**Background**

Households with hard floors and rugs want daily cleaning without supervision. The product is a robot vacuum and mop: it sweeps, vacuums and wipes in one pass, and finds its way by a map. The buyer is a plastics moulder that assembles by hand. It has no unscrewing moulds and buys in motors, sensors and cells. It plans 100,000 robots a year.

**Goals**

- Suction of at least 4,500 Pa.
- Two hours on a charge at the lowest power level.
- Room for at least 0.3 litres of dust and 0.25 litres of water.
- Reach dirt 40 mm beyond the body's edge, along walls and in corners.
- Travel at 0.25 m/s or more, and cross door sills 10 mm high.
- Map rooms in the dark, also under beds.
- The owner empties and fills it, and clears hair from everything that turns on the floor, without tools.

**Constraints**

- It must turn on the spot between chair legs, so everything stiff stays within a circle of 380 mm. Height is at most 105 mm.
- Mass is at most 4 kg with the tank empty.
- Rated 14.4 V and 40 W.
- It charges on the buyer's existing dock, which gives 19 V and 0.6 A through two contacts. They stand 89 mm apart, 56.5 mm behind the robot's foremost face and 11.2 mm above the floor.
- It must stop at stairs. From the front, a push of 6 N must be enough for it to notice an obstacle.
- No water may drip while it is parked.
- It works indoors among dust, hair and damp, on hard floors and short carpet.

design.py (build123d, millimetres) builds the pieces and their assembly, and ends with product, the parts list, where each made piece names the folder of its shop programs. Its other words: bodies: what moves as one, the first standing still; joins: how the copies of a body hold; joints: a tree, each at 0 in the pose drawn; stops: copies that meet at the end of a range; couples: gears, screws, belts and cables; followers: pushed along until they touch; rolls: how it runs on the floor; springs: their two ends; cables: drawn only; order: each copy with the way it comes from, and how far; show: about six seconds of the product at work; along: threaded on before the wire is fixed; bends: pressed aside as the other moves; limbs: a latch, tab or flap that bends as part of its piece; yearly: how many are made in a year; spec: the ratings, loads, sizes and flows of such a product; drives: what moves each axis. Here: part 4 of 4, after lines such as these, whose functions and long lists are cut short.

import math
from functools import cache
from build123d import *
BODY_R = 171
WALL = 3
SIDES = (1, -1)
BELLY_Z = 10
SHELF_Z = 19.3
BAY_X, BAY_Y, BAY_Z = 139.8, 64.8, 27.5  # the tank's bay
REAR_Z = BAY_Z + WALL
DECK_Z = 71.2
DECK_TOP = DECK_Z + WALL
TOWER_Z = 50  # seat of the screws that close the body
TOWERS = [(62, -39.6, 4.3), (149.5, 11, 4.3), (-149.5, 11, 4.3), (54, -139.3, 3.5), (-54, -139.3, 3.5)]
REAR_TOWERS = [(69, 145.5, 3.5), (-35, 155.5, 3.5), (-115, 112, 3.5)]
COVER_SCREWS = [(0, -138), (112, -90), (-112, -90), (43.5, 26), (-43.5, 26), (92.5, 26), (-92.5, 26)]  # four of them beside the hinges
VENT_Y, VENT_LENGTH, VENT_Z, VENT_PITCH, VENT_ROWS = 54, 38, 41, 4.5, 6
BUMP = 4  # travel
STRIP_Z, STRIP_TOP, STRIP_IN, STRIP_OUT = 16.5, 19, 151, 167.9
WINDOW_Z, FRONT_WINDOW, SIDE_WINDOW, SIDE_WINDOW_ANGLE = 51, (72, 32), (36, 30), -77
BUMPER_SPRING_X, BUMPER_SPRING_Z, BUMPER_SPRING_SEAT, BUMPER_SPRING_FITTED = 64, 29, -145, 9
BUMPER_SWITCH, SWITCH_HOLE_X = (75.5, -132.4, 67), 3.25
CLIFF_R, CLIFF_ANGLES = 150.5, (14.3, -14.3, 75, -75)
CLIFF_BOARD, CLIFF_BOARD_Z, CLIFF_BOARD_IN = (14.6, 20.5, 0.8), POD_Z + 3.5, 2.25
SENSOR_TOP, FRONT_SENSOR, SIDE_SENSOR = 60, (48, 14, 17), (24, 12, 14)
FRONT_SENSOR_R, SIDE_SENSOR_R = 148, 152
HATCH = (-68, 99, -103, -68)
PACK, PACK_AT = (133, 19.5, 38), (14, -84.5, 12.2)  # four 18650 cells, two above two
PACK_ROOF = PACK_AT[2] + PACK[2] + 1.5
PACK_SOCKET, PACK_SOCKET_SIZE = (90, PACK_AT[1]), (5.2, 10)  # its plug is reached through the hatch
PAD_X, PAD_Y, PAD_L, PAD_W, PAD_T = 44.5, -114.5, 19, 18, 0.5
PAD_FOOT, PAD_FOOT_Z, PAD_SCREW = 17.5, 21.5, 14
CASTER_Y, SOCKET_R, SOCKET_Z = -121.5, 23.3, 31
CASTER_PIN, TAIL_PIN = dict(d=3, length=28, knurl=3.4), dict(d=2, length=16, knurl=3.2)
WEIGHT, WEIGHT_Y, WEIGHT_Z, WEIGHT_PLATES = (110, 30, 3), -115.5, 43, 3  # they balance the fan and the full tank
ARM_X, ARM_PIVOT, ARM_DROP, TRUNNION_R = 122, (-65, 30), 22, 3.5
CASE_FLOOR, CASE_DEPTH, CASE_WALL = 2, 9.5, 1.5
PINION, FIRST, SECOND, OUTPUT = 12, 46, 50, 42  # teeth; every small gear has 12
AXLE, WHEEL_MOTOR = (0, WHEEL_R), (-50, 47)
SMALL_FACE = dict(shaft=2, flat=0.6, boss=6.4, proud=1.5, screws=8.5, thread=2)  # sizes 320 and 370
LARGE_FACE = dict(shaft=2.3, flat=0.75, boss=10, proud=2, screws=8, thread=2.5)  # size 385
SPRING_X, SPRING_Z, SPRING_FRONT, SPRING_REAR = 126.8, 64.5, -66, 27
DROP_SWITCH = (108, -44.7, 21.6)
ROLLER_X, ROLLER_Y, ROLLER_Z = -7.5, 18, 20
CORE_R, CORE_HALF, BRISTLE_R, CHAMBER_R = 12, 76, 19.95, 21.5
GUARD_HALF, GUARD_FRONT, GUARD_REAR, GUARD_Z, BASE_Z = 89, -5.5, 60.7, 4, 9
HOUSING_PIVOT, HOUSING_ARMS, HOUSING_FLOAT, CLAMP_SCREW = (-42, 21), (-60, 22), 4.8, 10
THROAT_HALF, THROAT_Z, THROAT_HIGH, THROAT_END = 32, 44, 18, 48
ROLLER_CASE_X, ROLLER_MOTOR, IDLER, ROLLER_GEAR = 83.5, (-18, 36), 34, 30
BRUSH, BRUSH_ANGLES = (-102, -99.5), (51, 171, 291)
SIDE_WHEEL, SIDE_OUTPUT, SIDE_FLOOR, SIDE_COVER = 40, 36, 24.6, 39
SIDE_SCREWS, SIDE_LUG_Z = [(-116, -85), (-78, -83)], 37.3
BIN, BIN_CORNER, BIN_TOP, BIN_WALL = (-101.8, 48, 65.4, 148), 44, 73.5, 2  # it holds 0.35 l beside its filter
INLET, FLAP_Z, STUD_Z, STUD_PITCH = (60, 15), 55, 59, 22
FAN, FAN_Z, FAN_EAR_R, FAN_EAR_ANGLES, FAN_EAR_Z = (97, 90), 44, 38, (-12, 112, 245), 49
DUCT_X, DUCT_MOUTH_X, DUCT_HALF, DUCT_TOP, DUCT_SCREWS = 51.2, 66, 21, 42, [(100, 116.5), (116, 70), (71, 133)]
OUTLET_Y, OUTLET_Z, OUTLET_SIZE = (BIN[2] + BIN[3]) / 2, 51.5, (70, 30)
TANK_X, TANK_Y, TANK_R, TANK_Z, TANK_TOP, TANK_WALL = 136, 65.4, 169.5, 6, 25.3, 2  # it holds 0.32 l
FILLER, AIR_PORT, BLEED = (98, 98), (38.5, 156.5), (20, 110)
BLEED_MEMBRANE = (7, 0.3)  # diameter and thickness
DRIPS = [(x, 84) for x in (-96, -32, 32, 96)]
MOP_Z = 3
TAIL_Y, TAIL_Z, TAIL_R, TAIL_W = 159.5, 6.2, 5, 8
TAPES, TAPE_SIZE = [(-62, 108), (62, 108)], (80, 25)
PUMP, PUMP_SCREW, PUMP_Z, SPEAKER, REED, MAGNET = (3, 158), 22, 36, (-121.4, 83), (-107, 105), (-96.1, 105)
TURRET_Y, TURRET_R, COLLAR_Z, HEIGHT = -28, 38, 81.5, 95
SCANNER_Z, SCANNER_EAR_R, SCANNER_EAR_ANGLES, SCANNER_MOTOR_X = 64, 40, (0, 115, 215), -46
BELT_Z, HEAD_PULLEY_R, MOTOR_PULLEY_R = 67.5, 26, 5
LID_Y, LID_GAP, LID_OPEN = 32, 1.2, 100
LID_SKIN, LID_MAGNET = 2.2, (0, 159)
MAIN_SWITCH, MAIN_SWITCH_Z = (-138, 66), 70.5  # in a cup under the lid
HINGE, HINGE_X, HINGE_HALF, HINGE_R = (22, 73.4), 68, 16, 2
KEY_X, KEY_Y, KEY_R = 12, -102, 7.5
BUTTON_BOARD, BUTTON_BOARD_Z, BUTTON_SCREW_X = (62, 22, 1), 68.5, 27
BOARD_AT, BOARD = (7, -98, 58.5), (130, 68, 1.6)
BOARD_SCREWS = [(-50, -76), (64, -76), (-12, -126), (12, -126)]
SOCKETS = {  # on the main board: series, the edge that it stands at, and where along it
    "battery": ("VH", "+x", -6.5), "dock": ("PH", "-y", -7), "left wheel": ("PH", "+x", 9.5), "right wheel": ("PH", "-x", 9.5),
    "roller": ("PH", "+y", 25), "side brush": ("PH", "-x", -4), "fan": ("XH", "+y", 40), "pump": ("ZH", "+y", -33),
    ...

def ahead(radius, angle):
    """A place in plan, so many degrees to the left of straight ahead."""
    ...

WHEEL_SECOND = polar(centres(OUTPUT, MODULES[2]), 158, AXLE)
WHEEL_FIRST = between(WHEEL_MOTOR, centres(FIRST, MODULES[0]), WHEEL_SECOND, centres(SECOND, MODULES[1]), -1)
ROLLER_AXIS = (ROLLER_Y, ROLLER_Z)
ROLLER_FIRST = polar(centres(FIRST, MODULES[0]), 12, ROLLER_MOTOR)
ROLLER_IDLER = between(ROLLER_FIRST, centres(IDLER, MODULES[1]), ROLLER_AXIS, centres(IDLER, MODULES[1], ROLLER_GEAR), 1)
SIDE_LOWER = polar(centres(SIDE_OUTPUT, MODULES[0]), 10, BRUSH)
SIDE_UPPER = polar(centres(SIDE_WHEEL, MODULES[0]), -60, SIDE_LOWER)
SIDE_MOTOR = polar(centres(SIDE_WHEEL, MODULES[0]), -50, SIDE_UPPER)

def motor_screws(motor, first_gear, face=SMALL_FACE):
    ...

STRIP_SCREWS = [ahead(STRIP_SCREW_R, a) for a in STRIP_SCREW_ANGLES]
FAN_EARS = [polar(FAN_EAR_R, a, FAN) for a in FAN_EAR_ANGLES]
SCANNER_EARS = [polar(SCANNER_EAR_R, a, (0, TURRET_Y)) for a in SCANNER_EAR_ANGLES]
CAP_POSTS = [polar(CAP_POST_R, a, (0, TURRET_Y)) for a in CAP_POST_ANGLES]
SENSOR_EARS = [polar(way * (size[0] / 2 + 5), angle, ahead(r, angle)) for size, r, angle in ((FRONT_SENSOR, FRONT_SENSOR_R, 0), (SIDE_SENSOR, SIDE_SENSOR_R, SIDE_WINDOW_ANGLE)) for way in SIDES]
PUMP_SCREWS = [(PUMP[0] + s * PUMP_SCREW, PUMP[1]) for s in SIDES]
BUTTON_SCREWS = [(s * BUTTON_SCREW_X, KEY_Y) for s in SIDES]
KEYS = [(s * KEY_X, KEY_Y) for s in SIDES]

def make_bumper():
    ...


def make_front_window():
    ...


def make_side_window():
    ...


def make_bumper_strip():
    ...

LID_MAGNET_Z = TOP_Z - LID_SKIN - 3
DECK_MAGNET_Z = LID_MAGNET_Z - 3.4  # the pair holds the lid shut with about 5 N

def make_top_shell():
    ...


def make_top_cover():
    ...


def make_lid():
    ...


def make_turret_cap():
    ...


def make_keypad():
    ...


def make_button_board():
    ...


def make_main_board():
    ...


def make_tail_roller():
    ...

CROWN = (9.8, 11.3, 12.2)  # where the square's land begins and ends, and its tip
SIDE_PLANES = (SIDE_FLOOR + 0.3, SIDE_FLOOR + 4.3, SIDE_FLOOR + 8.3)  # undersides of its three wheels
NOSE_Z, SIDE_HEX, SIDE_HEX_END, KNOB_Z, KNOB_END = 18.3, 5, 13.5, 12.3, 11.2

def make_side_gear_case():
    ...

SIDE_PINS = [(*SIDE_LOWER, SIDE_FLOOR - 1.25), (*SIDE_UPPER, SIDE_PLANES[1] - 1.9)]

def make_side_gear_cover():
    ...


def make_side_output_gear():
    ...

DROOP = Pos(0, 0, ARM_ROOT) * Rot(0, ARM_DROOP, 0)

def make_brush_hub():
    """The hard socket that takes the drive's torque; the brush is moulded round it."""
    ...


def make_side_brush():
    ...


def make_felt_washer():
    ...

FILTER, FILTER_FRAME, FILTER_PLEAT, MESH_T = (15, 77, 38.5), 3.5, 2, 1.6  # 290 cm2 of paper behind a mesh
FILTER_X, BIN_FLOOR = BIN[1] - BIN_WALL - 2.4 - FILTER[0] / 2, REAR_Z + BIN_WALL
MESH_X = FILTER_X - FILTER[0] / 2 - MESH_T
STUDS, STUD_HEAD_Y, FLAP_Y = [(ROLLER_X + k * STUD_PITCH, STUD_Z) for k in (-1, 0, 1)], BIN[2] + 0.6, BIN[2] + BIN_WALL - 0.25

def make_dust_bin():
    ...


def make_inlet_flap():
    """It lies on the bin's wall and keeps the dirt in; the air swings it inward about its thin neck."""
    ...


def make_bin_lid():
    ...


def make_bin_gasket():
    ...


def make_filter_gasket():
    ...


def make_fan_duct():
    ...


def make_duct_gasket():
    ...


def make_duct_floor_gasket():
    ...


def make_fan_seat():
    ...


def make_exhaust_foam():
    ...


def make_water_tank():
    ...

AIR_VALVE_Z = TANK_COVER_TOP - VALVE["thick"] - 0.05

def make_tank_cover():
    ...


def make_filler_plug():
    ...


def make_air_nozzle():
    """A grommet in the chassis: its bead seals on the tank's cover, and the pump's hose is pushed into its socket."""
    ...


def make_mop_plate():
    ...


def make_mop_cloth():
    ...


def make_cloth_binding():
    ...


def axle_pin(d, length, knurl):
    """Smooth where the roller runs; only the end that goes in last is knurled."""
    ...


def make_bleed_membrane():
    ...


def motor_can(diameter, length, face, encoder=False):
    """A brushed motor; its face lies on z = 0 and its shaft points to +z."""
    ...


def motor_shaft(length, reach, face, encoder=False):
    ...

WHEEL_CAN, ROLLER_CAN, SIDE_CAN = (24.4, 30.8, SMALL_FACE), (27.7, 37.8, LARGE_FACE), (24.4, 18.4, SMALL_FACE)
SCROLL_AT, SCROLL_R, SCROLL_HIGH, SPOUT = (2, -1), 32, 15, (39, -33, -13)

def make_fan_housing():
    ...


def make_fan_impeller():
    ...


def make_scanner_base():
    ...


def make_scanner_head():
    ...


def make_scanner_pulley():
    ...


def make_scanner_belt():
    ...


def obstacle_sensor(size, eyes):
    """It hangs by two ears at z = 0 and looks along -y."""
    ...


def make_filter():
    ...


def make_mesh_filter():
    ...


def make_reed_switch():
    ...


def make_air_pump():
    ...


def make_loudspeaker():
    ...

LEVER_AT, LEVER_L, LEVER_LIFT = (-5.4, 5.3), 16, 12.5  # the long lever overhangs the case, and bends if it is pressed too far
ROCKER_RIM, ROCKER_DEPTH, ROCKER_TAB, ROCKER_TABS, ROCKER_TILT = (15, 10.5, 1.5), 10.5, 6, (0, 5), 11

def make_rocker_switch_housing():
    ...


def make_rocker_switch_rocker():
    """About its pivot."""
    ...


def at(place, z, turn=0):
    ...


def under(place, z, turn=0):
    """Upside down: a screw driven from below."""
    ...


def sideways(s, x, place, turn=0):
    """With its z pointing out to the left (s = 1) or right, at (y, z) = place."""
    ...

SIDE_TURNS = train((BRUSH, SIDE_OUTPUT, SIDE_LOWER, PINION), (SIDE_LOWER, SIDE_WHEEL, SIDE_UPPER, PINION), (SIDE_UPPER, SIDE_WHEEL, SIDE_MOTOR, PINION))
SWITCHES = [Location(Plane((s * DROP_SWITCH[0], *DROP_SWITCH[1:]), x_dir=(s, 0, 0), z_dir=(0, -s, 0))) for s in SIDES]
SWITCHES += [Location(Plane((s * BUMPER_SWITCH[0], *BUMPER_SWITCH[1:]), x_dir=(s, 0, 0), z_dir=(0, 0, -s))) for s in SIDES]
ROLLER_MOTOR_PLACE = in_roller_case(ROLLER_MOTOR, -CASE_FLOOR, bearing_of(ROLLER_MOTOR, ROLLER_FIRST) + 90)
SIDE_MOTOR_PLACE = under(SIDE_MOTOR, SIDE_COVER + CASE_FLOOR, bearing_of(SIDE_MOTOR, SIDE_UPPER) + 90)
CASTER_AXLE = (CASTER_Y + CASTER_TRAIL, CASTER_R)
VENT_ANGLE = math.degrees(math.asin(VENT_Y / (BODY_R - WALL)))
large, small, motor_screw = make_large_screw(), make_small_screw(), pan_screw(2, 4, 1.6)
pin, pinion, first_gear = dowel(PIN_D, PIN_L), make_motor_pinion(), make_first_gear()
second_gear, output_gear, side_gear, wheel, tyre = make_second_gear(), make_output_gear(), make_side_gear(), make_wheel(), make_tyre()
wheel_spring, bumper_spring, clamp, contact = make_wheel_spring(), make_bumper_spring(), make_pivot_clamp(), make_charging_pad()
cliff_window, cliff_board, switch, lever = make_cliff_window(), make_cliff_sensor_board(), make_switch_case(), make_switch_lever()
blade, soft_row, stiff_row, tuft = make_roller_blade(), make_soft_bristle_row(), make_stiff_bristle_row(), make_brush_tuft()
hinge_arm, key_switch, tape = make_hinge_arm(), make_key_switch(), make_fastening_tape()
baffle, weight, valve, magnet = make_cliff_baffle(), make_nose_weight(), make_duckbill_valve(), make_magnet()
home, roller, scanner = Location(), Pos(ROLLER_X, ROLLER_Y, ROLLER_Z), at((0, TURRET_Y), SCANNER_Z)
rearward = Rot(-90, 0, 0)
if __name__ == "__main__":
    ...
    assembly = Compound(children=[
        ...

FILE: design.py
        home * make_side_gear_case(),  # Side gear case-1
        home * make_side_gear_cover(),  # Side gear cover-1
        *[at(p, SIDE_COVER + CASE_FLOOR) * large for p in SIDE_SCREWS],  # Side drive screw
        SIDE_MOTOR_PLACE * motor_can(*SIDE_CAN),  # Side brush motor-1
        under(SIDE_MOTOR, SIDE_COVER + CASE_FLOOR, SIDE_TURNS[3]) * motor_shaft(SIDE_CAN[1], 8.1, SMALL_FACE),  # Side brush motor rotor-1
        *[under(p, SIDE_COVER) * motor_screw for p in motor_screws(SIDE_MOTOR, SIDE_UPPER)],  # Motor screw
        at(SIDE_MOTOR, SIDE_PLANES[2] + 0.1, SIDE_TURNS[3]) * pinion,  # Motor pinion-3
        at(SIDE_UPPER, SIDE_PLANES[1], SIDE_TURNS[2]) * side_gear,  # Side gear-1
        at(SIDE_LOWER, SIDE_PLANES[0], SIDE_TURNS[1]) * side_gear,  # Side gear-2
        at(BRUSH, 0) * make_side_output_gear(),  # Side output gear-1
        *[Pos(*p) * pin for p in SIDE_PINS],  # Gear pin
        at(BRUSH, NOSE_Z - 1) * make_felt_washer(),  # Felt washer-1
        at(BRUSH, 0) * make_side_brush(),  # Side brush-1
        at(BRUSH, 0) * make_brush_hub(),  # Brush hub-1
        *[at(BRUSH, 0, a) * DROOP * tuft for a in BRUSH_ANGLES],  # Brush tuft
        home * make_dust_bin(),  # Dust bin-1
        home * make_bin_lid(),  # Bin lid-1
        Pos(0, 0, BIN_TOP - 2) * make_bin_gasket(),  # Bin gasket-1
        home * make_inlet_flap(),  # Inlet flap-1
        at((FILTER_X, OUTLET_Y), BIN_FLOOR) * make_filter(),  # Filter-1
        at((MESH_X + MESH_T / 2, OUTLET_Y), BIN_FLOOR) * make_mesh_filter(),  # Mesh filter-1
        sideways(1, FILTER_X + FILTER[0] / 2 - 0.7, (OUTLET_Y, BIN_FLOOR + FILTER[2] / 2)) * make_filter_gasket(),  # Filter gasket-1
        Pos(MAGNET[0], MAGNET[1] - 1.5, BIN_FLOOR + 3) * rearward * magnet,  # Bin magnet-1
        at(REED, REAR_Z) * make_reed_switch(),  # Bin reed switch-1
        home * make_fan_duct(),  # Fan duct-1
        *[at(p, DUCT_TOP) * small for p in DUCT_SCREWS],  # Duct screw
        sideways(1, DUCT_X - 3.9, (0, 0)) * make_duct_gasket(),  # Duct gasket-1
        Pos(0, 0, REAR_Z) * make_duct_floor_gasket(),  # Duct floor gasket-1
        at(FAN, DUCT_TOP) * make_fan_seat(),  # Fan seat-1
        at(FAN, FAN_Z) * make_fan_housing(),  # Suction fan-1
        at(FAN, FAN_Z) * make_fan_impeller(),  # Suction fan impeller-1
        *[at(p, FAN_EAR_Z + 2) * small for p in FAN_EARS],  # Fan screw
        Rot(0, 0, VENT_ANGLE) * sideways(1, BODY_R - WALL - 5.2, (0, VENT_Z + (VENT_ROWS - 1) * VENT_PITCH / 2)) * make_exhaust_foam(),  # Exhaust foam-1
        at(PUMP, PUMP_Z) * make_air_pump(),  # Dosing pump-1
        *[at(p, PUMP_Z + 2) * small for p in PUMP_SCREWS],  # Pump screw
        at(AIR_PORT, BAY_Z) * make_air_nozzle(),  # Air nozzle-1
        at(SPEAKER, REAR_Z) * make_loudspeaker(),  # Loudspeaker-1
        Pos(*BOARD_AT) * make_main_board(),  # Main board-1
        *[at(p, BOARD_AT[2] + BOARD[2]) * small for p in BOARD_SCREWS],  # Board screw
        home * make_bumper(),  # Bumper-1
        home * make_bumper_strip(),  # Bumper strip-1
        *[under(p, STRIP_Z + 1.2) * small for p in STRIP_SCREWS],  # Strip screw
        home * make_front_window(),  # Front window-1
        Rot(0, 0, SIDE_WINDOW_ANGLE) * make_side_window(),  # Side window-1
        *[Pos(s * BUMPER_SPRING_X, BUMPER_SPRING_SEAT - BUMPER_SPRING_FITTED, BUMPER_SPRING_Z) * rearward * bumper_spring for s in SIDES],  # Bumper spring
        home * make_top_shell(),  # Top shell-1
        *[under(p, TOWER_Z) * large for p in TOWERS + REAR_TOWERS],  # Body screw
        home * make_top_cover(),  # Top cover-1
        *[under(p, DECK_Z - 3) * small for p in COVER_SCREWS],  # Cover screw
        at((0, TURRET_Y), 0) * make_turret_cap(),  # Turret cap-1
        *[under(p, COLLAR_Z - 2) * large for p in CAP_POSTS],  # Cap screw
        home * make_lid(),  # Lid-1
        *[at(LID_MAGNET, z) * magnet for z in (LID_MAGNET_Z, DECK_MAGNET_Z)],  # Lid magnet
        at(MAIN_SWITCH, MAIN_SWITCH_Z) * make_rocker_switch_housing(),  # Main switch-1
        at(MAIN_SWITCH, MAIN_SWITCH_Z + ROCKER_RIM[2] / 2) * Rot(0, ROCKER_TILT, 0) * make_rocker_switch_rocker(),  # Main switch rocker-1
        *[sideways(1, s * HINGE_X, HINGE) * hinge_arm for s in SIDES],  # Hinge arm
        scanner * make_scanner_base(),  # Laser scanner-1
        scanner * make_scanner_head(),  # Laser scanner head-1
        scanner * Pos(SCANNER_MOTOR_X, 0, 0) * make_scanner_pulley(),  # Scanner motor rotor-1
        at((0, TURRET_Y), BELT_Z) * make_scanner_belt(),  # Scanner belt-1
        *[under(p, SCANNER_Z - 2) * small for p in SCANNER_EARS],  # Scanner screw
        at(ahead(FRONT_SENSOR_R, 0), SENSOR_TOP) * obstacle_sensor(FRONT_SENSOR, (-17, 0, 17)),  # Front obstacle sensor-1
        at(ahead(SIDE_SENSOR_R, SIDE_WINDOW_ANGLE), SENSOR_TOP, SIDE_WINDOW_ANGLE) * obstacle_sensor(SIDE_SENSOR, (-6, 6)),  # Side obstacle sensor-1
        *[under(p, SENSOR_TOP - 2) * small for p in SENSOR_EARS],  # Sensor screw
        at((0, KEY_Y), DECK_TOP) * make_keypad(),  # Keypad-1
        at((0, KEY_Y), BUTTON_BOARD_Z) * make_button_board(),  # Button board-1
        *[at(p, BUTTON_BOARD_Z + BUTTON_BOARD[2]) * key_switch for p in KEYS],  # Key switch
        *[under(p, BUTTON_BOARD_Z) * small for p in BUTTON_SCREWS],  # Button screw
        home * make_water_tank(),  # Water tank-1
        home * make_tank_cover(),  # Tank cover-1
        at(FILLER, BAY_Z - 2.2) * make_filler_plug(),  # Filler plug-1
        *[at(p, TANK_Z + TANK_WALL) * valve for p in DRIPS],  # Duckbill valve
        at(AIR_PORT, AIR_VALVE_Z) * valve,  # Duckbill valve-5
        at(BLEED, TANK_TOP - BLEED_MEMBRANE[1]) * make_bleed_membrane(),  # Bleed membrane-1
        home * make_mop_plate(),  # Mop plate-1
        sideways(1, 0, (TAIL_Y, TAIL_Z)) * make_tail_roller(),  # Tail roller-1
        sideways(1, -TAIL_PIN["length"] / 2, (TAIL_Y, TAIL_Z)) * axle_pin(**TAIL_PIN),  # Tail pin-1
        home * make_mop_cloth(),  # Mop cloth-1
        home * make_cloth_binding(),  # Cloth binding-1
        *[at(p, MOP_Z + 0.5) * tape for p in TAPES],  # Hook tape
        *[at(p, MOP_Z) * tape for p in TAPES],  # Loop tape
    ])


# ---------------------------------------------------------------- product
def made(material, finish, *names, **more):
    return {name: {"folder": name.lower().replace(" ", "_"), "material": material, "finish": finish, **more} for name in names}


def unit(bought, material, finish, grams, **more):
    return {"bought": bought, "material": material, "finish": finish, "grams": grams, **more}


def copies(name, *numbers):
    """The copies with these numbers; one number alone means all up to it."""
    return [f"{name}-{k}" for k in (numbers if len(numbers) > 1 else range(1, numbers[0] + 1))]


def hinge(name, on, place, axis, **more):
    return {"name": name, "type": "hinge", "on": on, "moves": name, "at": list(place), "axis": list(axis), **more}


def mesh(follows, drive, ratio, follower, driver):
    return {"follows": follows, "drive": drive, "ratio": ratio, "between": [follower, driver]}


def put(what, way=None, travel=40, **more):
    step = {"put": [what] if isinstance(what, str) else what, **more}
    return {**step, "from": list(way), "travel": travel} if way else step


def group(name, *steps):
    return {"group": name, "steps": list(steps)}


UP, DOWN, LEFT, RIGHT, REAR, FRONT = (0, 0, 1), (0, 0, -1), (1, 0, 0), (-1, 0, 0), (0, 1, 0), (0, -1, 0)
WHITE, PALE, BLACK, DARK, NATURAL = "#f4f4f4 plastic", "#d6d6db plastic", "#161616 plastic", "#38383a plastic", "#efece2 plastic"
SMALL_THREADS, LARGE_THREADS = (
    [{"male": False, "d": face["thread"], "pitch": pitch, "from": [s * face["screws"], 0, 0], "to": [s * face["screws"], 0, -3]} for s in SIDES] for face, pitch in ((SMALL_FACE, 0.4), (LARGE_FACE, 0.45))
)
WHEEL_MOTOR_NAME = "brushed DC motor 370, 14.4 V, 5500 rpm, 6 W, with suppression capacitors and Hall encoder"
ROLLER_MOTOR_NAME = "brushed DC motor 385, 14.4 V, 11400 rpm, 12 W, with a short flatted shaft and suppression capacitors"
SIDE_MOTOR_NAME = "brushed DC motor 320, 14.4 V, 6000 rpm, 1.5 W, with suppression capacitors"
FAN_NAME = "brushless DC motor with centrifugal vacuum blower, driver and Hall speed sensor, 14.4 V, 12 W, 30000 rpm, 5000 Pa"
SCANNER_NAME = "360 degree laser scanner (lidar), class 1, 5 V, with its motor, round belt and optical encoder"
SWITCH_NAME = "subminiature microswitch 13 x 6 with a long lever of 16 mm, 3 A, solder pins"
CONNECTOR_NAME = "latching panel connector, 3 poles, pitch 3 mm, 8 A"
ROCKER_NAME = "rocker switch 15 x 10.5, 1 pole, 3 A"
TAPE_NAME = "hook and loop tape 25 mm"

pieces = {
    **made("PC-ABS", PALE, "Chassis", "Battery hatch"),
    **made("PC-ABS", WHITE, "Top shell", "Top cover", "Lid", "Hinge arm", "Turret cap", "Bumper", "Bumper strip"),
    **made("PC", "#101014 plastic", "Front window", "Side window"),
    **made("PC", "#8c8c90 plastic", "Cliff window"),
    **made("PBT-GF30", BLACK, "Left arm case", "Left arm cover", "Right arm case", "Right arm cover", "Roller gear case", "Roller gear cover", "Side gear case", "Side gear cover"),
    **made("PC-ABS", BLACK, "Left wheel frame", "Right wheel frame", "Wheel", "Roller housing", "Fan duct"),
    **made("PC-ABS", DARK, "Roller guard"),
    **made("ABS", "#4a44b8 plastic", "Roller core"),
    **made("ABS", "#d2404c plastic", "Roller drive cap", "Roller idle cap"),
    **made("ABS", BLACK, "Cliff baffle", "Brush hub"),
    **made("acetal (POM)", "#d2404c plastic", "Bearing block"),
    **made("acetal (POM)", NATURAL, "First gear", "Output gear", "Roller gear", "Side gear", "Tail roller"),
    **made("PA6", NATURAL, "Motor pinion", "Roller pinion", "Second gear", "Idler gear", "Side output gear"),
    **made("acetal (POM)", BLACK, "Caster fork", "Caster roller"),
    **made("PC", "clear", "Dust bin", "Bin lid"),
    **made("PC", "#8b8f92 plastic", "Water tank", "Tank cover"),
    **made("PC-ABS", "#0a7f9c plastic", "Mop plate"),
    **made("TPE", "black rubber", "Tyre", "Side brush", "Roller blade"),
    **made("rubber EPDM", "black rubber", "Scraper", "Throat bellows"),
    **made("silicone", "#c9cacc plastic", "Keypad", "Filler plug", "Air nozzle", "Inlet flap"),
    **made("foam", "dark grey foam", "Duct gasket", "Duct floor gasket", "Fan seat", "Bin gasket", "Filter gasket", "Exhaust foam", "Battery pad"),
    **made("felt", "grey felt", "Felt washer", "Roller felt"),
    **made("fabric", "#c4c6c8 fabric", "Mop cloth"),
    **made("cold-heading steel C10C", "zinc steel", "Caster stem"),
    **made("galvanised steel DX51D", "zinc steel", "Pivot clamp", "Nose weight"),
    **made("brass C260", "nickel", "Charging pad"),
    **made("spring steel", "steel", "Wheel spring", "Bumper spring"),
    **made("FR4", "green", "Main board", "Button board", "Cliff sensor board"),
    **{f"{name} screw": {"bought": "TAPPING 2.9x9.5"} for name in ("Body", "Frame", "Wheel", "Side drive", "Cap")},
    **{f"{name} screw": {"bought": "TAPPING 2.2x6.5"} for name in ("Hatch", "Pad", "Arm", "Clamp", "Gear case", "Gear cover", "Duct", "Fan", "Pump", "Board", "Strip", "Cover", "Scanner", "Sensor", "Button")},
    "Switch screw": {"bought": "TAPPING 1.7x10"},
    "Weight screw": {"bought": "TAPPING 2.9x16"},
    "Motor screw": {"bought": "ISO7045 M2x4 with thread lock"},
    "Roller motor screw": {"bought": "ISO7045 M2.5x5 with thread lock"},
    "Gear pin": {"bought": "ISO2338 2x12"},
    "Tail pin": unit("axle pin 2 x 16, smooth, with a straight knurl at one end", "stainless steel 303", "stainless steel", 0.4),
    "Caster pin": unit("axle pin 3 x 28, smooth, with a straight knurl at one end", "stainless steel 303", "stainless steel", 1.5),
    "Roller pin": unit("grooved pin ISO 8745 3 x 10, 3.2 over its ridges", "stainless steel 303", "stainless steel", 0.55),
    "Caster ring": {"bought": "ORING 3.2x0.8"},
    "Bin magnet": {"bought": "MAGNET 6x3"},
    "Lid magnet": {"bought": "MAGNET 6x3"},
    "Roller bearing inner ring": {"bought": "BEARING 683"},
    "Roller bearing outer ring": {"bought": "BEARING 683"},
    "Axle bush": unit("sintered bronze bush 8 x 12 x 8", "sintered bronze SINT-A50, oil-soaked", "bronze", 3.3),
    "Roller bush": unit("sintered bronze bush 12 x 16 x 5", "sintered bronze SINT-A50, oil-soaked", "bronze", 2.9),
    "Wheel motor": unit(WHEEL_MOTOR_NAME, "steel", "zinc steel", 54, threads=SMALL_THREADS),
    "Wheel motor rotor": unit(WHEEL_MOTOR_NAME, "steel", "blackened steel", 3),
    "Roller motor": unit(ROLLER_MOTOR_NAME, "steel", "zinc steel", 75, threads=LARGE_THREADS),
    "Roller motor rotor": unit(ROLLER_MOTOR_NAME, "steel", "steel", 0.7),
    "Side brush motor": unit(SIDE_MOTOR_NAME, "steel", "zinc steel", 28, threads=SMALL_THREADS),
    "Side brush motor rotor": unit(SIDE_MOTOR_NAME, "steel", "steel", 0.7),
    "Suction fan": unit(FAN_NAME, "PBT-GF30", DARK, 150),
    "Suction fan impeller": unit(FAN_NAME, "PBT-GF30", NATURAL, 25),
    "Laser scanner": unit(SCANNER_NAME, "PC", BLACK, 110),
    "Laser scanner head": unit(SCANNER_NAME, "PC", BLACK, 62),
    "Scanner motor rotor": unit(SCANNER_NAME, "acetal", "#e8641c plastic", 2),
    "Scanner belt": unit(SCANNER_NAME, "polyurethane", "#e8641c plastic", 0.4, flexible=True),
    "Battery": unit("lithium-ion battery pack 14.4 V 2.6 Ah, four 18650 cells, with protection board and thermistor", "lithium cells in shrink sleeve", "#d8503c plastic", 205),
    "Battery socket": unit(CONNECTOR_NAME, "PA6", BLACK, 1.2),
    "Battery plug": unit(CONNECTOR_NAME, "PA6", BLACK, 1),
    "Dosing pump": unit("diaphragm air pump 030, 5 V, 0.6 W, with suppression capacitor", "ABS", DARK, 18),
    "Loudspeaker": unit("loudspeaker 28 mm, 8 ohm, 0.5 W", "steel", "blackened steel", 5.4),
    "Front obstacle sensor": unit("infrared obstacle sensor module with dock receiver, 3.3 V, I2C", "PC", BLACK, 16),
    "Side obstacle sensor": unit("infrared wall distance sensor module, 3.3 V, analogue", "PC", BLACK, 5),
    "Microswitch": unit(SWITCH_NAME, "pbt", BLACK, 0.5),
    "Microswitch lever": unit(SWITCH_NAME, "stainless steel 301", "stainless steel", 0.1),
    "Key switch": unit("tact switch 6 x 6 x 4.3, surface mount, 50 mA", "PA6", BLACK, 0.2),
    "Main switch": unit(ROCKER_NAME, "PA6", BLACK, 1.2),
    "Main switch rocker": unit(ROCKER_NAME, "PA6", BLACK, 0.4),
    "Bin reed switch": unit("moulded reed switch 16 x 4, 0.5 A", "ABS", BLACK, 0.5),
    "Filter": unit("pleated fine dust filter 77 x 38.5 x 15", "filter paper", "white", 14),
    "Mesh filter": unit("nylon mesh filter 77 x 38.5 in a moulded frame, mesh 0.3", "PA6", DARK, 2),
    "Duckbill valve": unit("duckbill check valve 3 mm, opens at 2 kPa", "silicone", "#c9cacc plastic", 0.03),
    "Bleed membrane": unit("self-adhesive vent membrane 7 mm, watertight, passes 5 ml of air a minute at 1 kPa through a hole of 2 mm", "expanded PTFE", "white", 0.01),
    "Soft bristle row": unit("tufted strip of soft nylon bristles", "nylon bristles", "#c8cbd0 plastic", 2.5),
    "Stiff bristle row": unit("tufted strip of stiff nylon bristles", "nylon bristles", BLACK, 2),
    "Brush tuft": unit("bundle of nylon bristles, 50 long", "nylon bristles", "#242424 plastic", 0.3),
    "Cloth binding": unit("polyester binding tape", "fabric", "#ececec fabric", 3),
    "Hook tape": unit(TAPE_NAME, "fabric", "white fabric", 0.6),
    "Loop tape": unit(TAPE_NAME, "fabric", "white fabric", 0.5),
}

bodies = {"chassis": []}
joins, joints, stops, couples, followers, springs, drives, order = [], [], [], [], [], [], [], []
WHEEL_RATIO = OUTPUT * SECOND * FIRST / PINION**3  # 56 : 1; the motor gives 6 mN m at 4750 rpm, and 22 at stall

for k, (s, side) in enumerate(zip(SIDES, ("left", "right")), 1):
    case, cover, frame = (f"{side.title()} {name}-1" for name in ("arm case", "arm cover", "wheel frame"))
    arm, out, inward = f"{side} arm", (s, 0, 0), (-s, 0, 0)
    cover_screws, can_screws, pins = copies("Arm screw", 3 * k - 2, 3 * k - 1, 3 * k), copies("Motor screw", 2 * k - 1, 2 * k), copies("Gear pin", 2 * k - 1, 2 * k)
    bodies |= {
        arm: [case, cover, f"Wheel motor-{k}", f"Axle bush-{k}", *cover_screws, *can_screws, *pins],
        f"{side} wheel": [f"Wheel-{k}", f"Tyre-{k}", f"Output gear-{k}", f"Wheel screw-{k}"],
        f"{side} second gear": [f"Second gear-{k}"],
        f"{side} first gear": [f"First gear-{k}"],
        f"{side} wheel rotor": [f"Wheel motor rotor-{k}", f"Motor pinion-{k}"],
    }
    joins += [[f"Axle bush-{k}", case, "press"], [f"Motor pinion-{k}", f"Wheel motor rotor-{k}", "press"], [f"Tyre-{k}", f"Wheel-{k}", "overmould"]]
    joints += [
        hinge(arm, "chassis", (s * ARM_X, *ARM_PIVOT), RIGHT, range=[0, ARM_DROP], lifted=True),
        hinge(f"{side} wheel", arm, (s * ARM_X, *AXLE), LEFT),
        hinge(f"{side} second gear", arm, (s * ARM_X, *WHEEL_SECOND), LEFT),
        hinge(f"{side} first gear", arm, (s * ARM_X, *WHEEL_FIRST), LEFT),
        hinge(f"{side} wheel rotor", arm, (s * ARM_X, *WHEEL_MOTOR), LEFT),
    ]
    stops += [{"joint": arm, "at": 0, "between": [cover, frame]}, {"joint": arm, "at": ARM_DROP, "between": [cover, "Chassis-1"]}]
    couples += [
        mesh(f"{side} second gear", f"{side} wheel", -OUTPUT / PINION, f"Second gear-{k}", f"Output gear-{k}"),
        mesh(f"{side} first gear", f"{side} second gear", -SECOND / PINION, f"First gear-{k}", f"Second gear-{k}"),
        mesh(f"{side} wheel rotor", f"{side} first gear", -FIRST / PINION, f"Motor pinion-{k}", f"First gear-{k}"),
    ]
    springs += [
        {"copy": f"Wheel spring-{k}", "from": [arm, [s * SPRING_X, SPRING_FRONT + 1.5, SPRING_Z]], "to": ["chassis", [s * SPRING_X, SPRING_REAR - 1.5, SPRING_Z]]},
        {"copy": f"Bumper spring-{k}", "from": ["bumper", [s * BUMPER_SPRING_X, BUMPER_SPRING_SEAT - BUMPER_SPRING_FITTED, BUMPER_SPRING_Z]], "to": ["chassis", [s * BUMPER_SPRING_X, BUMPER_SPRING_SEAT, BUMPER_SPRING_Z]]},
    ]
    drives.append({"joint": f"{side} wheel", "by": [f"Wheel motor-{k}", f"Wheel motor rotor-{k}"], "rated": 0.25, "peak": 0.7, "speed": round(6 * 4750 / WHEEL_RATIO)})
    order += [
        group(f"{side} wheel", put(f"Wheel-{k}"), put(f"Tyre-{k}", out)),
        group(
            arm, put(case), put(f"Axle bush-{k}", inward), put([f"Wheel motor-{k}", f"Wheel motor rotor-{k}"], inward), put(can_screws, out), put(f"Motor pinion-{k}", out), put(pins, out),
            put(f"Output gear-{k}", out), put(f"First gear-{k}", out), put(f"Second gear-{k}", out), put(cover, out), put(cover_screws, out), put(f"@{side} wheel", inward, 60), put(f"Wheel screw-{k}", inward),
        ),
    ]

for k, (name, presser) in enumerate((("left drop", "Wheel motor-1"), ("right drop", "Wheel motor-2"), ("left bump", "Bumper-1"), ("right bump", "Bumper-1")), 1):
    place = SWITCHES[k - 1]
    bodies[f"{name} switch"] = [f"Microswitch lever-{k}"]
    joints.append(hinge(f"{name} switch", "chassis", [round(v, 2) for v in (place * Pos(*LEVER_AT, 0)).position], [-round(v) for v in Plane(place).z_dir], range=[0, LEVER_LIFT - 0.5]))
    followers.append({"joint": f"{name} switch", "between": [f"Microswitch lever-{k}", presser], "toward": -1})

bristles = copies("Soft bristle row", 2) + copies("Stiff bristle row", 2)
bodies |= {
    "caster": ["Caster fork-1", "Caster stem-1", "Caster ring-1", "Caster pin-1"],
    "caster roller": ["Caster roller-1"],
    "tail roller": ["Tail roller-1"],
    "roller housing": [
        "Roller housing-1", "Roller guard-1", "Scraper-1", "Roller gear case-1", "Roller gear cover-1", "Roller motor-1", "Roller bush-1", "Roller felt-1", "Bearing block-1", "Roller bearing outer ring-1",
        *copies("Gear case screw", 2), *copies("Gear cover screw", 3), *copies("Roller motor screw", 2), *copies("Gear pin", 5, 6),
    ],
    "main roller": ["Roller core-1", "Roller drive cap-1", "Roller idle cap-1", "Roller pin-1", "Roller bearing inner ring-1", "Roller gear-1", *copies("Roller blade", 2), *bristles],
    "roller idler": ["Idler gear-1"],
    "roller first gear": ["First gear-3"],
    "roller rotor": ["Roller motor rotor-1", "Roller pinion-1"],
    "side brush": ["Side brush-1", "Brush hub-1", "Side output gear-1", *copies("Brush tuft", 3)],
    "side lower gear": ["Side gear-2"],
    "side upper gear": ["Side gear-1"],
    "side brush rotor": ["Side brush motor rotor-1", "Motor pinion-3"],
    "fan": ["Suction fan impeller-1"],
    "scanner": ["Laser scanner head-1"],
    "scanner rotor": ["Scanner motor rotor-1"],
    "bumper": ["Bumper-1", "Bumper strip-1", "Front window-1", "Side window-1", *copies("Strip screw", 7)],
    "lid": ["Lid-1", "Lid magnet-1", *copies("Hinge arm", 2)],
    "main switch": ["Main switch rocker-1"],
}
joins += [
    ["Caster stem-1", "Caster fork-1", "press"], ["Caster pin-1", "Caster fork-1", "press"], ["Tail pin-1", "Mop plate-1", "press"],
    ["Roller pinion-1", "Roller motor rotor-1", "press"], ["Motor pinion-3", "Side brush motor rotor-1", "press"], ["Side brush-1", "Side output gear-1", "snap"],
    ["Roller drive cap-1", "Roller core-1", "weld"], ["Roller idle cap-1", "Roller core-1", "weld"], ["Roller pin-1", "Roller idle cap-1", "press"],
    ["Roller bearing inner ring-1", "Roller pin-1", "press"], ["Roller bearing outer ring-1", "Bearing block-1", "press"],
    ["Roller bush-1", "Roller gear case-1", "press"], ["Roller felt-1", "Roller gear case-1", "glue"],
    *[[copy, "Roller core-1", "overmould"] for copy in copies("Roller blade", 2)],
    *[[copy, "Roller core-1", "glue"] for copy in bristles],
    *[["Side brush-1", copy, "overmould"] for copy in ["Brush hub-1", *copies("Brush tuft", 3)]],
    ["Roller guard-1", "Roller housing-1", "snap"], ["Scraper-1", "Roller guard-1", "glue"], ["Throat bellows-1", "Chassis-1", "glue"],
    *[[copy, "Chassis-1", "glue"] for copy in copies("Cliff window", 4) + copies("Microswitch", 2)],  # with hot melt
    *[[f"{name}-{k}", f"Cliff window-{k}", "glue"] for name in ("Cliff baffle", "Cliff sensor board") for k in range(1, 5)],
    ["Front window-1", "Bumper-1", "glue"], ["Side window-1", "Bumper-1", "glue"],
    *[[copy, "Lid-1", "weld"] for copy in copies("Hinge arm", 2)],
    ["Lid magnet-1", "Lid-1", "glue"], ["Lid magnet-2", "Top shell-1", "glue"], ["Main switch-1", "Top shell-1", "snap"],
    *[[copy, "Button board-1", "solder"] for copy in copies("Key switch", 2)],
    ["Battery pad-1", "Chassis-1", "glue"], ["Loudspeaker-1", "Chassis-1", "glue"], ["Bin reed switch-1", "Chassis-1", "glue"], ["Air nozzle-1", "Chassis-1", "press"],
    ["Dust bin-1", "Chassis-1", "rests"], ["Bin gasket-1", "Bin lid-1", "glue"], ["Bin gasket-1", "Dust bin-1", "press"], ["Filter gasket-1", "Filter-1", "glue"], ["Bin magnet-1", "Dust bin-1", "glue"],
    ["Bin lid-1", "Dust bin-1", "snap"], ["Inlet flap-1", "Dust bin-1", "snap"],
    ["Duct gasket-1", "Fan duct-1", "glue"], ["Duct floor gasket-1", "Chassis-1", "glue"], ["Fan seat-1", "Fan duct-1", "glue"], ["Exhaust foam-1", "Top shell-1", "glue"],
    ["Battery socket-1", "Chassis-1", "snap"],
    ["Tank cover-1", "Water tank-1", "weld"], ["Tank cover-1", "Chassis-1", "snap"], ["Filler plug-1", "Tank cover-1", "press"], ["Mop plate-1", "Water tank-1", "snap"],
    *[[copy, "Water tank-1", "press"] for copy in copies("Duckbill valve", 4)], ["Duckbill valve-5", "Tank cover-1", "press"],
    ["Bleed membrane-1", "Tank cover-1", "glue"],
    ["Cloth binding-1", "Mop cloth-1", "sew"],
    *[[copy, "Mop plate-1", "glue"] for copy in copies("Hook tape", 2)],
    *[[copy, "Mop cloth-1", "sew"] for copy in copies("Loop tape", 2)],
]
joints += [
    hinge("caster", "chassis", (0, CASTER_Y, SOCKET_Z), UP),
    hinge("caster roller", "caster", (0, *CASTER_AXLE), LEFT),
    hinge("tail roller", "chassis", (0, TAIL_Y, TAIL_Z), LEFT),
    hinge("roller housing", "chassis", (ROLLER_X, *HOUSING_PIVOT), LEFT, range=[0, HOUSING_FLOAT]),
    hinge("main roller", "roller housing", (ROLLER_X, *ROLLER_AXIS), LEFT),
    hinge("roller idler", "roller housing", (ROLLER_CASE_X, *ROLLER_IDLER), LEFT),
    hinge("roller first gear", "roller housing", (ROLLER_CASE_X, *ROLLER_FIRST), LEFT),
    hinge("roller rotor", "roller housing", (ROLLER_CASE_X, *ROLLER_MOTOR), LEFT),
    hinge("side brush", "chassis", (*BRUSH, NOSE_Z), UP),
    hinge("side lower gear", "chassis", (*SIDE_LOWER, SIDE_PLANES[1]), UP),
    hinge("side upper gear", "chassis", (*SIDE_UPPER, SIDE_PLANES[2]), UP),
    hinge("side brush rotor", "chassis", (*SIDE_MOTOR, SIDE_COVER), UP),
    hinge("fan", "chassis", (*FAN, FAN_Z + SCROLL_HIGH), UP),
    hinge("scanner", "chassis", (0, TURRET_Y, SCANNER_Z), UP),
    hinge("scanner rotor", "chassis", (SCANNER_MOTOR_X, TURRET_Y, SCANNER_Z), UP),
    # A glancing blow also swings the bumper about its front post: the end that is hit goes 1.5 in and 3.5 back, and works its switch
    {"name": "bumper", "type": "slide", "on": "chassis", "moves": "bumper", "at": [0, -BODY_R, SHELF_Z], "axis": list(REAR), "range": [0, BUMP]},
    hinge("lid", "chassis", (0, *HINGE), LEFT, range=[0, LID_OPEN], holds_by="hand"),
    hinge("main switch", "chassis", (*MAIN_SWITCH, MAIN_SWITCH_Z + ROCKER_RIM[2] / 2), FRONT, range=[0, 2 * ROCKER_TILT], holds_by=["Main switch rocker-1", "Main switch-1"]),
]
stops += [
    {"joint": "roller housing", "at": 0, "between": ["Roller housing-1", "Chassis-1"]}, {"joint": "roller housing", "at": HOUSING_FLOAT, "between": ["Roller housing-1", "Top shell-1"]},
    {"joint": "bumper", "at": 0, "between": ["Bumper-1", "Chassis-1"]}, {"joint": "bumper", "at": BUMP, "between": ["Bumper-1", "Chassis-1"]},
    {"joint": "lid", "at": 0, "between": ["Lid-1", "Top shell-1"]}, {"joint": "lid", "at": LID_OPEN, "between": ["Hinge arm-1", "Top cover-1"]},
]
couples += [
    mesh("roller idler", "main roller", -ROLLER_GEAR / IDLER, "Idler gear-1", "Roller gear-1"),
    mesh("roller first gear", "roller idler", -IDLER / PINION, "First gear-3", "Idler gear-1"),
    mesh("roller rotor", "roller first gear", -FIRST / PINION, "Roller pinion-1", "First gear-3"),
    mesh("side lower gear", "side brush", -SIDE_OUTPUT / PINION, "Side gear-2", "Side output gear-1"),
    mesh("side upper gear", "side lower gear", -SIDE_WHEEL / PINION, "Side gear-1", "Side gear-2"),
    mesh("side brush rotor", "side upper gear", -SIDE_WHEEL / PINION, "Motor pinion-3", "Side gear-1"),
    {"follows": "scanner rotor", "drive": "scanner", "between": ["Scanner motor rotor-1", "Laser scanner head-1"], "belt": "Scanner belt-1"},
]
drives += [
    {"joint": "main roller", "by": ["Roller motor-1", "Roller motor rotor-1"], "rated": 0.06, "peak": 0.2, "speed": 6200},
    {"joint": "side brush", "by": ["Side brush motor-1", "Side brush motor rotor-1"], "rated": 0.03, "peak": 0.1, "speed": 1000},
    {"joint": "fan", "by": ["Suction fan-1", "Suction fan impeller-1"], "rated": 0.0027, "peak": 0.006, "speed": 180000},
    {"joint": "scanner", "by": ["Laser scanner-1", "Scanner motor rotor-1"], "rated": 0.003, "peak": 0.01, "speed": 1800},
]

side_way = [round(v, 4) for v in (*ahead(-1, SIDE_WINDOW_ANGLE), 0)]
switch = lambda k: [f"Microswitch-{k}", f"Microswitch lever-{k}"]
order += [
    group("caster", put("Caster fork-1"), put("Caster stem-1", DOWN, 50), put("Caster ring-1", UP), put("Caster roller-1", DOWN), put("Caster pin-1", LEFT, 50)),
    group(
        "roller drive", put("Roller gear case-1"), put("Roller bush-1", RIGHT), put("Roller felt-1", RIGHT), put(["Roller motor-1", "Roller motor rotor-1"], RIGHT), put(copies("Roller motor screw", 2), LEFT), put("Roller pinion-1", LEFT), put(copies("Gear pin", 5, 6), LEFT),
    ),
    group(
        "roller housing", put("Roller housing-1"), put("Throat bellows-1", REAR), put("@roller drive", LEFT, 70), put(copies("Gear case screw", 2), LEFT),
        put("First gear-3", LEFT), put("Roller gear-1", LEFT), put("Idler gear-1", LEFT), put("Roller gear cover-1", LEFT), put(copies("Gear cover screw", 3), LEFT),
    ),
    group(
        "roller", put("Roller core-1"), put("Roller blade-1", REAR), put("Roller blade-2", FRONT),
        put("Soft bristle row-1", DOWN), put("Stiff bristle row-1", DOWN), put("Soft bristle row-2", UP), put("Stiff bristle row-2", UP),
        put("Roller drive cap-1", LEFT), put("Roller idle cap-1", RIGHT), put("Roller pin-1", RIGHT), put(["Roller bearing inner ring-1", "Roller bearing outer ring-1"], RIGHT), put("Bearing block-1", RIGHT),
    ),
    group("guard", put("Roller guard-1"), put("Scraper-1", DOWN)),
    group("side motor", put("Side gear cover-1"), put(["Side brush motor-1", "Side brush motor rotor-1"], UP), put(copies("Motor screw", 5, 6), DOWN), put("Motor pinion-3", DOWN)),
    group("side drive", put("Side gear case-1"), put(copies("Gear pin", 7, 8), UP), put("Side output gear-1", UP), put("Side gear-2", UP), put("Side gear-1", UP), put("@side motor", UP)),
    group("side brush", put("Side brush-1"), put("Brush hub-1", UP), *[put(f"Brush tuft-{k}", [round(v, 4) for v in Plane(Rot(0, 0, a) * DROOP).x_dir], 15) for k, a in enumerate(BRUSH_ANGLES, 1)]),
    *[group(f"cliff sensor {k}", put(f"Cliff window-{k}"), put(f"Cliff baffle-{k}", UP), put(f"Cliff sensor board-{k}", UP)) for k in range(1, 5)],
    group("duct", put("Fan duct-1"), put("Duct gasket-1", RIGHT), put("Fan seat-1", UP)),
    group("bumper", put("Bumper-1"), put("Front window-1", REAR), put("Side window-1", side_way)),
    group("lid", put("Lid-1"), put(copies("Hinge arm", 2), DOWN), put("Lid magnet-1", DOWN)),
    group("cover", put("Top cover-1"), put("Turret cap-1", UP), put(copies("Cap screw", 3), DOWN)),
    group("buttons", put("Button board-1"), put(copies("Key switch", 2), UP)),

    group(
        "top", put("Top shell-1"), put("Lid magnet-2", UP), put(["Main switch-1", "Main switch rocker-1"], UP), put("@lid", UP), put("Keypad-1", UP), put("@cover", UP), put(copies("Cover screw", len(COVER_SCREWS)), DOWN), put("@buttons", DOWN, 60), put(copies("Button screw", 2), DOWN),
        put(["Laser scanner-1", "Laser scanner head-1", "Scanner motor rotor-1", "Scanner belt-1"], DOWN, 70), put(copies("Scanner screw", 3), DOWN),
        put(["Front obstacle sensor-1", "Side obstacle sensor-1"], DOWN), put(copies("Sensor screw", 4), DOWN), put(switch(3), DOWN), put(switch(4), DOWN), put(copies("Switch screw", 2), DOWN),
        put("Exhaust foam-1", path=[[-10, 0, 0], [0, 0, -60]]),
    ),
    group("filter", put("Filter-1"), put("Filter gasket-1", LEFT)),
    group("bin lid", put("Bin lid-1"), put("Bin gasket-1", DOWN)),
    group("bin", put("Dust bin-1"), put("Inlet flap-1", path=[[0, 10, 0], [0, 0, 50]]), put("Bin magnet-1", UP, 50), put("Mesh filter-1", UP, 50), put("@filter", UP, 50), put("@bin lid", UP)),
    group("cloth", put("Mop cloth-1"), put("Cloth binding-1", UP), put(["Loop tape-1", "Hook tape-1"], UP), put(["Loop tape-2", "Hook tape-2"], UP)),
    group("mop", put("Mop plate-1"), put("Tail roller-1", DOWN), put("Tail pin-1", LEFT, 20), put("@cloth", DOWN)),
    group("tank cover", put("Tank cover-1"), put("Bleed membrane-1", DOWN)),
    group("tank", put("Water tank-1"), put(copies("Duckbill valve", 4), UP), put("@tank cover", UP), put("Duckbill valve-5", UP), put("Filler plug-1", UP), put("@mop", DOWN)),
    put("Chassis-1"),
    put("@caster", DOWN, 50), put("Battery socket-1", UP),
    put(copies("Charging pad", 2), UP, 70), put(copies("Pad screw", 4), UP, 70),
    *[put(f"@cliff sensor {k}", UP, 70) for k in range(1, 5)],
    put(switch(1), UP, 70), put(switch(2), UP, 70),
    put("@left arm", UP, 80), put("@right arm", UP, 80), put(["Left wheel frame-1", "Right wheel frame-1"], UP, 70), put(copies("Frame screw", 6), UP, 70), put(copies("Wheel spring", 2), UP),
    put("@roller housing", UP, 80), put(copies("Pivot clamp", 2), UP, 60), put(copies("Clamp screw", 4), UP, 60),
    put("@side drive", UP, 70), put(copies("Side drive screw", 2), UP, 50),
    put("Duct floor gasket-1", UP, 60), put("@duct", UP, 60), put(copies("Duct screw", len(DUCT_SCREWS)), UP, 50), put(["Suction fan-1", "Suction fan impeller-1"], UP), put(copies("Fan screw", 3), UP),
    put(["Dosing pump-1", "Air nozzle-1", "Loudspeaker-1", "Bin reed switch-1"], UP, 60), put(copies("Pump screw", 2), UP),
    *[put(copy, UP) for copy in copies("Nose weight", WEIGHT_PLATES)], put(copies("Weight screw", 2), UP),
    put("Main board-1", UP), put(copies("Board screw", 4), UP),
    put(copies("Bumper spring", 2), FRONT), put("@bumper", UP, 70), put("@bin", UP, 60),
    put("@top", UP, 70), put(copies("Body screw", 8), DOWN, 70),
    put("Bumper strip-1", DOWN), put(copies("Strip screw", 7), DOWN),
    put("@roller", path=[[-5, 0, 0], [-3, 0, -3], [0, 0, -50]], turn={"at": [ROLLER_X + CORE_HALF + sum(CROWN[:2]) / 2, *ROLLER_AXIS], "axis": list(FRONT), "angle": 10}),
    put("@guard", path=[[0, 2.6, -0.55], [0, 0, -40]], turn={"at": [ROLLER_X, GUARD_FRONT, BASE_Z], "axis": list(RIGHT), "angle": 12.5}),
    put("Felt washer-1", DOWN), put("@side brush", DOWN),
    put("Battery pad-1", DOWN, 60), put("Battery plug-1", DOWN, 60), put("Battery-1", DOWN, 60),
    put("Battery hatch-1", path=[[0, -1.6, -0.35], [0, 0, -40]], turn={"at": [0, HATCH[3], BELLY_Z + 1], "axis": list(LEFT), "angle": 10}), put(copies("Hatch screw", 4), DOWN),
    put("@tank", REAR, 120),
]


def lead(d, finish, *corners, to="chassis", aside=0):
    """A wire along these corners, each rounded, or so far beside them. Its far end is fast to the body `to`."""
    corners = [Vector(c) for c in corners]
    ways = [(b - a).normalized() for a, b in zip(corners, corners[1:])]
    beside = ways[0].cross(Vector(UP)) * aside
    stations = [(corners[0] + beside, ways[0])]
    for corner, before, after in zip(corners[1:], ways, ways[1:]):
        angle = before.get_angle(after)
        back = max((3.1 * d + abs(aside)) * math.tan(math.radians(angle) / 2), 1)
        stations.append((corner - before * back + beside, before))
        beside = beside.rotate(Axis((0, 0, 0), before.cross(after)), angle)
        stations.append((corner + after * back + beside, after))
    stations.append((corners[-1] + beside, ways[-1]))
    on = ["chassis"] * (len(stations) - 2) + [to] * 2
    return {"d": d, "finish": finish, "through": [[body, [round(v, 1) for v in p], [round(v, 2) for v in way]] for body, (p, way) in zip(on, stations)]}


def twin(d, finish, *corners, **more):
    """A lead and its black return, side by side."""
    return [lead(d, colour, *corners, aside=way * 0.55 * d, **more) for way, colour in zip(SIDES, (finish, BLACK))]


def plug(name, reach, aside=0):
    """The contacts in a socket on the main board, and a place so far in front of its mouth."""
    series, edge, along = SOCKETS[name]
    out = Vector({"+x": LEFT, "-x": RIGHT, "+y": REAR, "-y": FRONT}[edge])
    offset = (out.X * BOARD[0] / 2, along + aside) if out.X else (along + aside, out.Y * BOARD[1] / 2)
    high, deep = {"SH": (1.5, 2), "GH": (2.2, 2), "ZH": (1.9, 2), "PH": (2.8, 4), "XH": (3.2, 6), "VH": (4, 10)}[series]
    mouth = Vector(BOARD_AT) + Vector(*offset, BOARD[2] + high)
    return mouth - out * deep, mouth + out * reach


def terminal(motor, can, way):
    return (motor * Pos(0, way * (can[0] / 2 - 3), -can[1] - 2.5)).position


def cliff_socket(k, z=CLIFF_BOARD_Z + CLIFF_BOARD[1] - 0.5):
    return *ahead(CLIFF_R + 0.5, CLIFF_ANGLES[k - 1]), z


# Rails: the battery gives 14.4 V and 5 A through a 7 A fuse and a power transistor, which the main switch turns on. A standby regulator feeds the controller
# and the keys with 3.3 V, 30 mA. The controller starts a step-down converter for 5 V, 2 A, of which a regulator makes 3.3 V, 0.8 A; in sleep both are off.
# The dock gives 19 V, 0.6 A to the two pads. It alone feeds a charger (16.8 V, 0.6 A, with precharge and end of charge), which lies on the battery's side
# of the main switch and reads the thermistor in the battery's lead.
# Each wheel: a DRV8870 bridge on 14.4 V, limited to 1.5 A, and a counter input; the Hall encoder's wires run with the motor's.
# After reversing, the controller keeps both wheels to half speed for 100 mm, until the caster has swung round.
# Roller (0.9 A, switched off at 2.3 A) and side brush (0.4 A at stall): a low-side switch with a shunt on 14.4 V, two wires each.
# Fan: 14.4 V, 0.8 A to its own driver, with a speed line and a counter line. Pump and scanner motor: a low-side switch on 5 V each.
# Scanner: 5 V and a serial line to the navigation computer. Front sensor: 3.3 V and I2C. Side sensor: 3.3 V and an analogue input.
# Four cliff sensors: 3.3 V, an analogue input each, and one low-side switch that pulses their emitters, so that daylight is subtracted.
# Bumper, wheel drop and bin switches and the two keys: an input with a pull-up each; a drop switch or a key stops all motors. Speaker: a bridge amplifier on 5 V.
# Each lead to the top shell has a loop: it is plugged in with the top held 120 above the chassis.
LOOP_Z = 69.6
RED, GREY, BLUE, YELLOW = "#c42a22 plastic", "#9a9a9c plastic", "#2a56b0 plastic", "#d8b422 plastic"
cables = [
    *twin(1.5, RED, *plug("battery", PACK_SOCKET[0] - BOARD_AT[0] - BOARD[0] / 2), (*PACK_SOCKET, 64.1), (*PACK_SOCKET, PACK_ROOF + WALL + 2)),
    *twin(1.6, RED, *plug("fan", 10), (46.5, 44, 63.5), (82, 62, 64), (88.5, 73, 64)),
    *twin(0.9, BLUE, *plug("pump", 9), (-26, -52, 51), (36, -8, 52), (72, 55, 61), (72, 122, 61), (63.3, 143, 60), (61, 153, 58), (8, 153, 57), (-6, 162, 56), (-24, 162, 56), (-24, PUMP[1], 44), (PUMP[0] - 18, PUMP[1], 44)),
    *twin(0.8, GREY, *plug("scanner", 4), (-14, -59, 36), (-28, -45, 34), (-28, -16, 34), (14, -16, 34), (18, -57, 36), (18, -57, SCANNER_Z - 7), (18, TURRET_Y - 22.5, SCANNER_Z - 7)),
    *twin(0.8, GREY, *plug("keys", 5.5), (23, -137.5, LOOP_Z), (41, -124, LOOP_Z), (41, -68, LOOP_Z), (34, -68, LOOP_Z), (34, -120, LOOP_Z), (0, -122, 67), (0, KEY_Y - BUTTON_BOARD[1] / 2 + 2, BUTTON_BOARD_Z - 2)),
    *twin(0.8, RED, *plug("main switch", 8), (54, -52, 39), (-2, -48, 39), (-2, -10, 40), (-68, -10, 44), (-80, 0, 58), (-80, 53, 59), (-112, 56, 59), (-126, 60, 45), (MAIN_SWITCH[0] + 2.5, MAIN_SWITCH[1], 45), (MAIN_SWITCH[0] + 2.5, MAIN_SWITCH[1], MAIN_SWITCH_Z - ROCKER_DEPTH - ROCKER_TAB)),
    *twin(0.9, YELLOW, *plug("speaker", 12), (-74, -50, 56), (-74, 52, 55.5), (SPEAKER[0], 54, 55), (SPEAKER[0], SPEAKER[1] - 13, 48), (SPEAKER[0], SPEAKER[1] - 13, REAR_Z + 5)),
    *twin(0.8, GREY, *plug("bin", 7), (-48, -48, 57), (-70, -46, 55.5), (-70, 56, 55.5), (REED[0], 58, 56), (REED[0], REED[1] - 6, 50), (REED[0], REED[1] - 6, REAR_Z + 4)),
    *twin(0.8, YELLOW, *plug("front sensor", 6), (-22, -138, LOOP_Z), (-40.5, -124, LOOP_Z), (-40.5, -68, LOOP_Z), (-33.5, -68, LOOP_Z), (-33.5, -119, LOOP_Z), (-8, -128, LOOP_Z), (-8, -FRONT_SENSOR_R, LOOP_Z), (-8, -FRONT_SENSOR_R, SENSOR_TOP)),
    *twin(0.8, YELLOW, *plug("side sensor", 12), (-98, -112, 63), (-98, -78, 63), (-105, -78, 63), (-105, -108, 60), (-141.5, -76.5, 52), (-142.5, -60, 52), (-145.4, -45.9, 52)),
    *twin(0.8, BLUE, *plug("cliff 3", 20), (141.5, -76.5, 47), (142.5, -58, 46), cliff_socket(3, 46), cliff_socket(3)),
    *twin(0.8, BLUE, *plug("cliff 4", 10), (-76, -115, 65), (-100, -110, 60), (-141.5, -76.5, 45), (-142.5, -58, 44.3), cliff_socket(4, 44.3), cliff_socket(4)),
    lead(3.6, "clear", (PUMP[0] + 12, PUMP[1], PUMP_Z + 21), (PUMP[0] + 12, PUMP[1], 68.7), (*AIR_PORT, 68.7), (*AIR_PORT, BAY_Z + WALL + 5)),  # air hose to the tank
]
for k, (s, side, pole) in enumerate(zip(SIDES, ("left", "right"), (RED, BLACK)), 1):
    drop_x, drop_y, drop_z = DROP_SWITCH
    bump_x, bump_y, bump_z = BUMPER_SWITCH
    bump = plug(f"{side} bump", 5.5)
    roller_tab, brush_tab = terminal(ROLLER_MOTOR_PLACE, ROLLER_CAN, s), terminal(SIDE_MOTOR_PLACE, SIDE_CAN, s)
    to_wheel = [(73, -41, 67), (87, -41, 67)] if side == "left" else [(-87, -72, 67)]  # the left socket is the nearer: a loop lets that arm drop
    pack_y, pack_end = PACK_SOCKET[1] + 3 * s, PACK_AT[0] + PACK[0] / 2 + 0.7
    cables += [
        lead(1.4, pole, (PACK_SOCKET[0] + 0.6, pack_y, PACK_ROOF + WALL - 20), (PACK_SOCKET[0] + 0.6, pack_y, 15), (pack_end, pack_y, 15), (pack_end, pack_y, 42)),  # a loop that lets the battery out
        *twin(1.6, RED, *plug(f"{side} wheel", 19.5 - 9.5 * s), *to_wheel, (s * 87, -53, 67), (s * 87, -53, 57.8), to=f"{side} arm"),
        *twin(0.9, GREY, *plug(f"{side} drop", 8), (s * 82.5, -58, 62), (s * 84, -68, 50), (s * 84, -66, 25), (s * 104, -61, 25), (s * drop_x, -56, 15.5), (s * drop_x, drop_y - 0.6, drop_z - 4.5)),
        *twin(0.8, GREY, *bump, (bump[1].X, bump[1].Y, LOOP_Z), (bump[1].X, -66, LOOP_Z), (bump[1].X + 7 * s, -66, LOOP_Z), (bump[1].X + 7 * s, -119, LOOP_Z), (s * bump_x, -119, 68), (s * bump_x, bump_y + 5, bump_z)),
        *twin(0.8, BLUE, *plug(f"cliff {k}", 6), cliff_socket(k, 60), cliff_socket(k)),
        lead(1.3, pole, *plug("dock", 5.5, -s), (-s, -137.5, 44), (-s * 31, -135, 39), (-s * 31, PAD_Y - 6, 37), (-s * 31, PAD_Y - 6, PAD_FOOT_Z + PAD_T)),
        lead(1.4, pole, *plug("roller", 12, s), (32 + s, -50, 42), roller_tab + Vector(-10 + 2 * s, 0, 0), roller_tab, to="roller housing"),
        lead(1, pole, *plug("side brush", 8, s), (-72 - 4 * s, -104 + 4 * s, 66.2), (brush_tab.X, brush_tab.Y, 66.2), brush_tab),
    ]

flows = [
    {"of": "air", "in": [ROLLER_X, THROAT_END - 6, THROAT_Z], "out": [FAN[0] + SPOUT[0] - 5, FAN[1] + (SPOUT[1] + SPOUT[2]) / 2, FAN_Z + SCROLL_HIGH / 2], "open": {"inlet flap": 70}, "bore": 6},
    {"of": "water", "in": [*FILLER, TANK_TOP - 6], "out": [*DRIPS[2], TANK_Z + 1.5], "bore": 1},
]

product = {
    "name": "Robot vacuum and mop",
    "yearly": 100000,
    "pieces": pieces,
    "bodies": bodies,
    "joins": joins,
    "joints": joints,
    "stops": stops,
    "couples": couples,
    "followers": followers,
    "springs": springs,
    "bends": [["Throat bellows-1", "Roller housing-1"]],  # the bellows' cuff rides with the housing
    "limbs": [{
        "name": "inlet flap", "of": "Inlet flap-1", "box": [[ROLLER_X - INLET[0], FLAP_Y - 0.5, BIN_FLOOR], [ROLLER_X + INLET[0], FLAP_Y + 1.5, FLAP_Z]],
        "at": [ROLLER_X, FLAP_Y + 0.3, FLAP_Z], "axis": list(LEFT), "range": [0, 75],
    }],
    "drives": drives,
    "rolls": {"along": list(FRONT), "wheels": [["left wheel", "Tyre-1"], ["right wheel", "Tyre-2"], ["caster roller", "Caster roller-1"]]},
    "cables": cables,
    "order": order,
    "show": [
        {"move": {"scanner": 360, "fan": 1440}, "seconds": 1, "steady": True},
        {"move": {"roll": 400, "main roller": 1800, "side brush": 1080, "scanner": 1800, "fan": 7200}, "seconds": 3, "steady": True},
        {"move": {"bumper": BUMP, "scanner": 1980}, "seconds": 0.4},
        {"move": {"roll": 300, "bumper": 0, "side brush": 1440, "scanner": 2340}, "seconds": 1},
        {"move": {"lid": LID_OPEN}, "seconds": 1},
    ],
    "spec": {"size": [342, 342, 95], "grams": 3600, "volts": 14.4, "watts": 40, "run_hours": 2, "flows": flows},
}
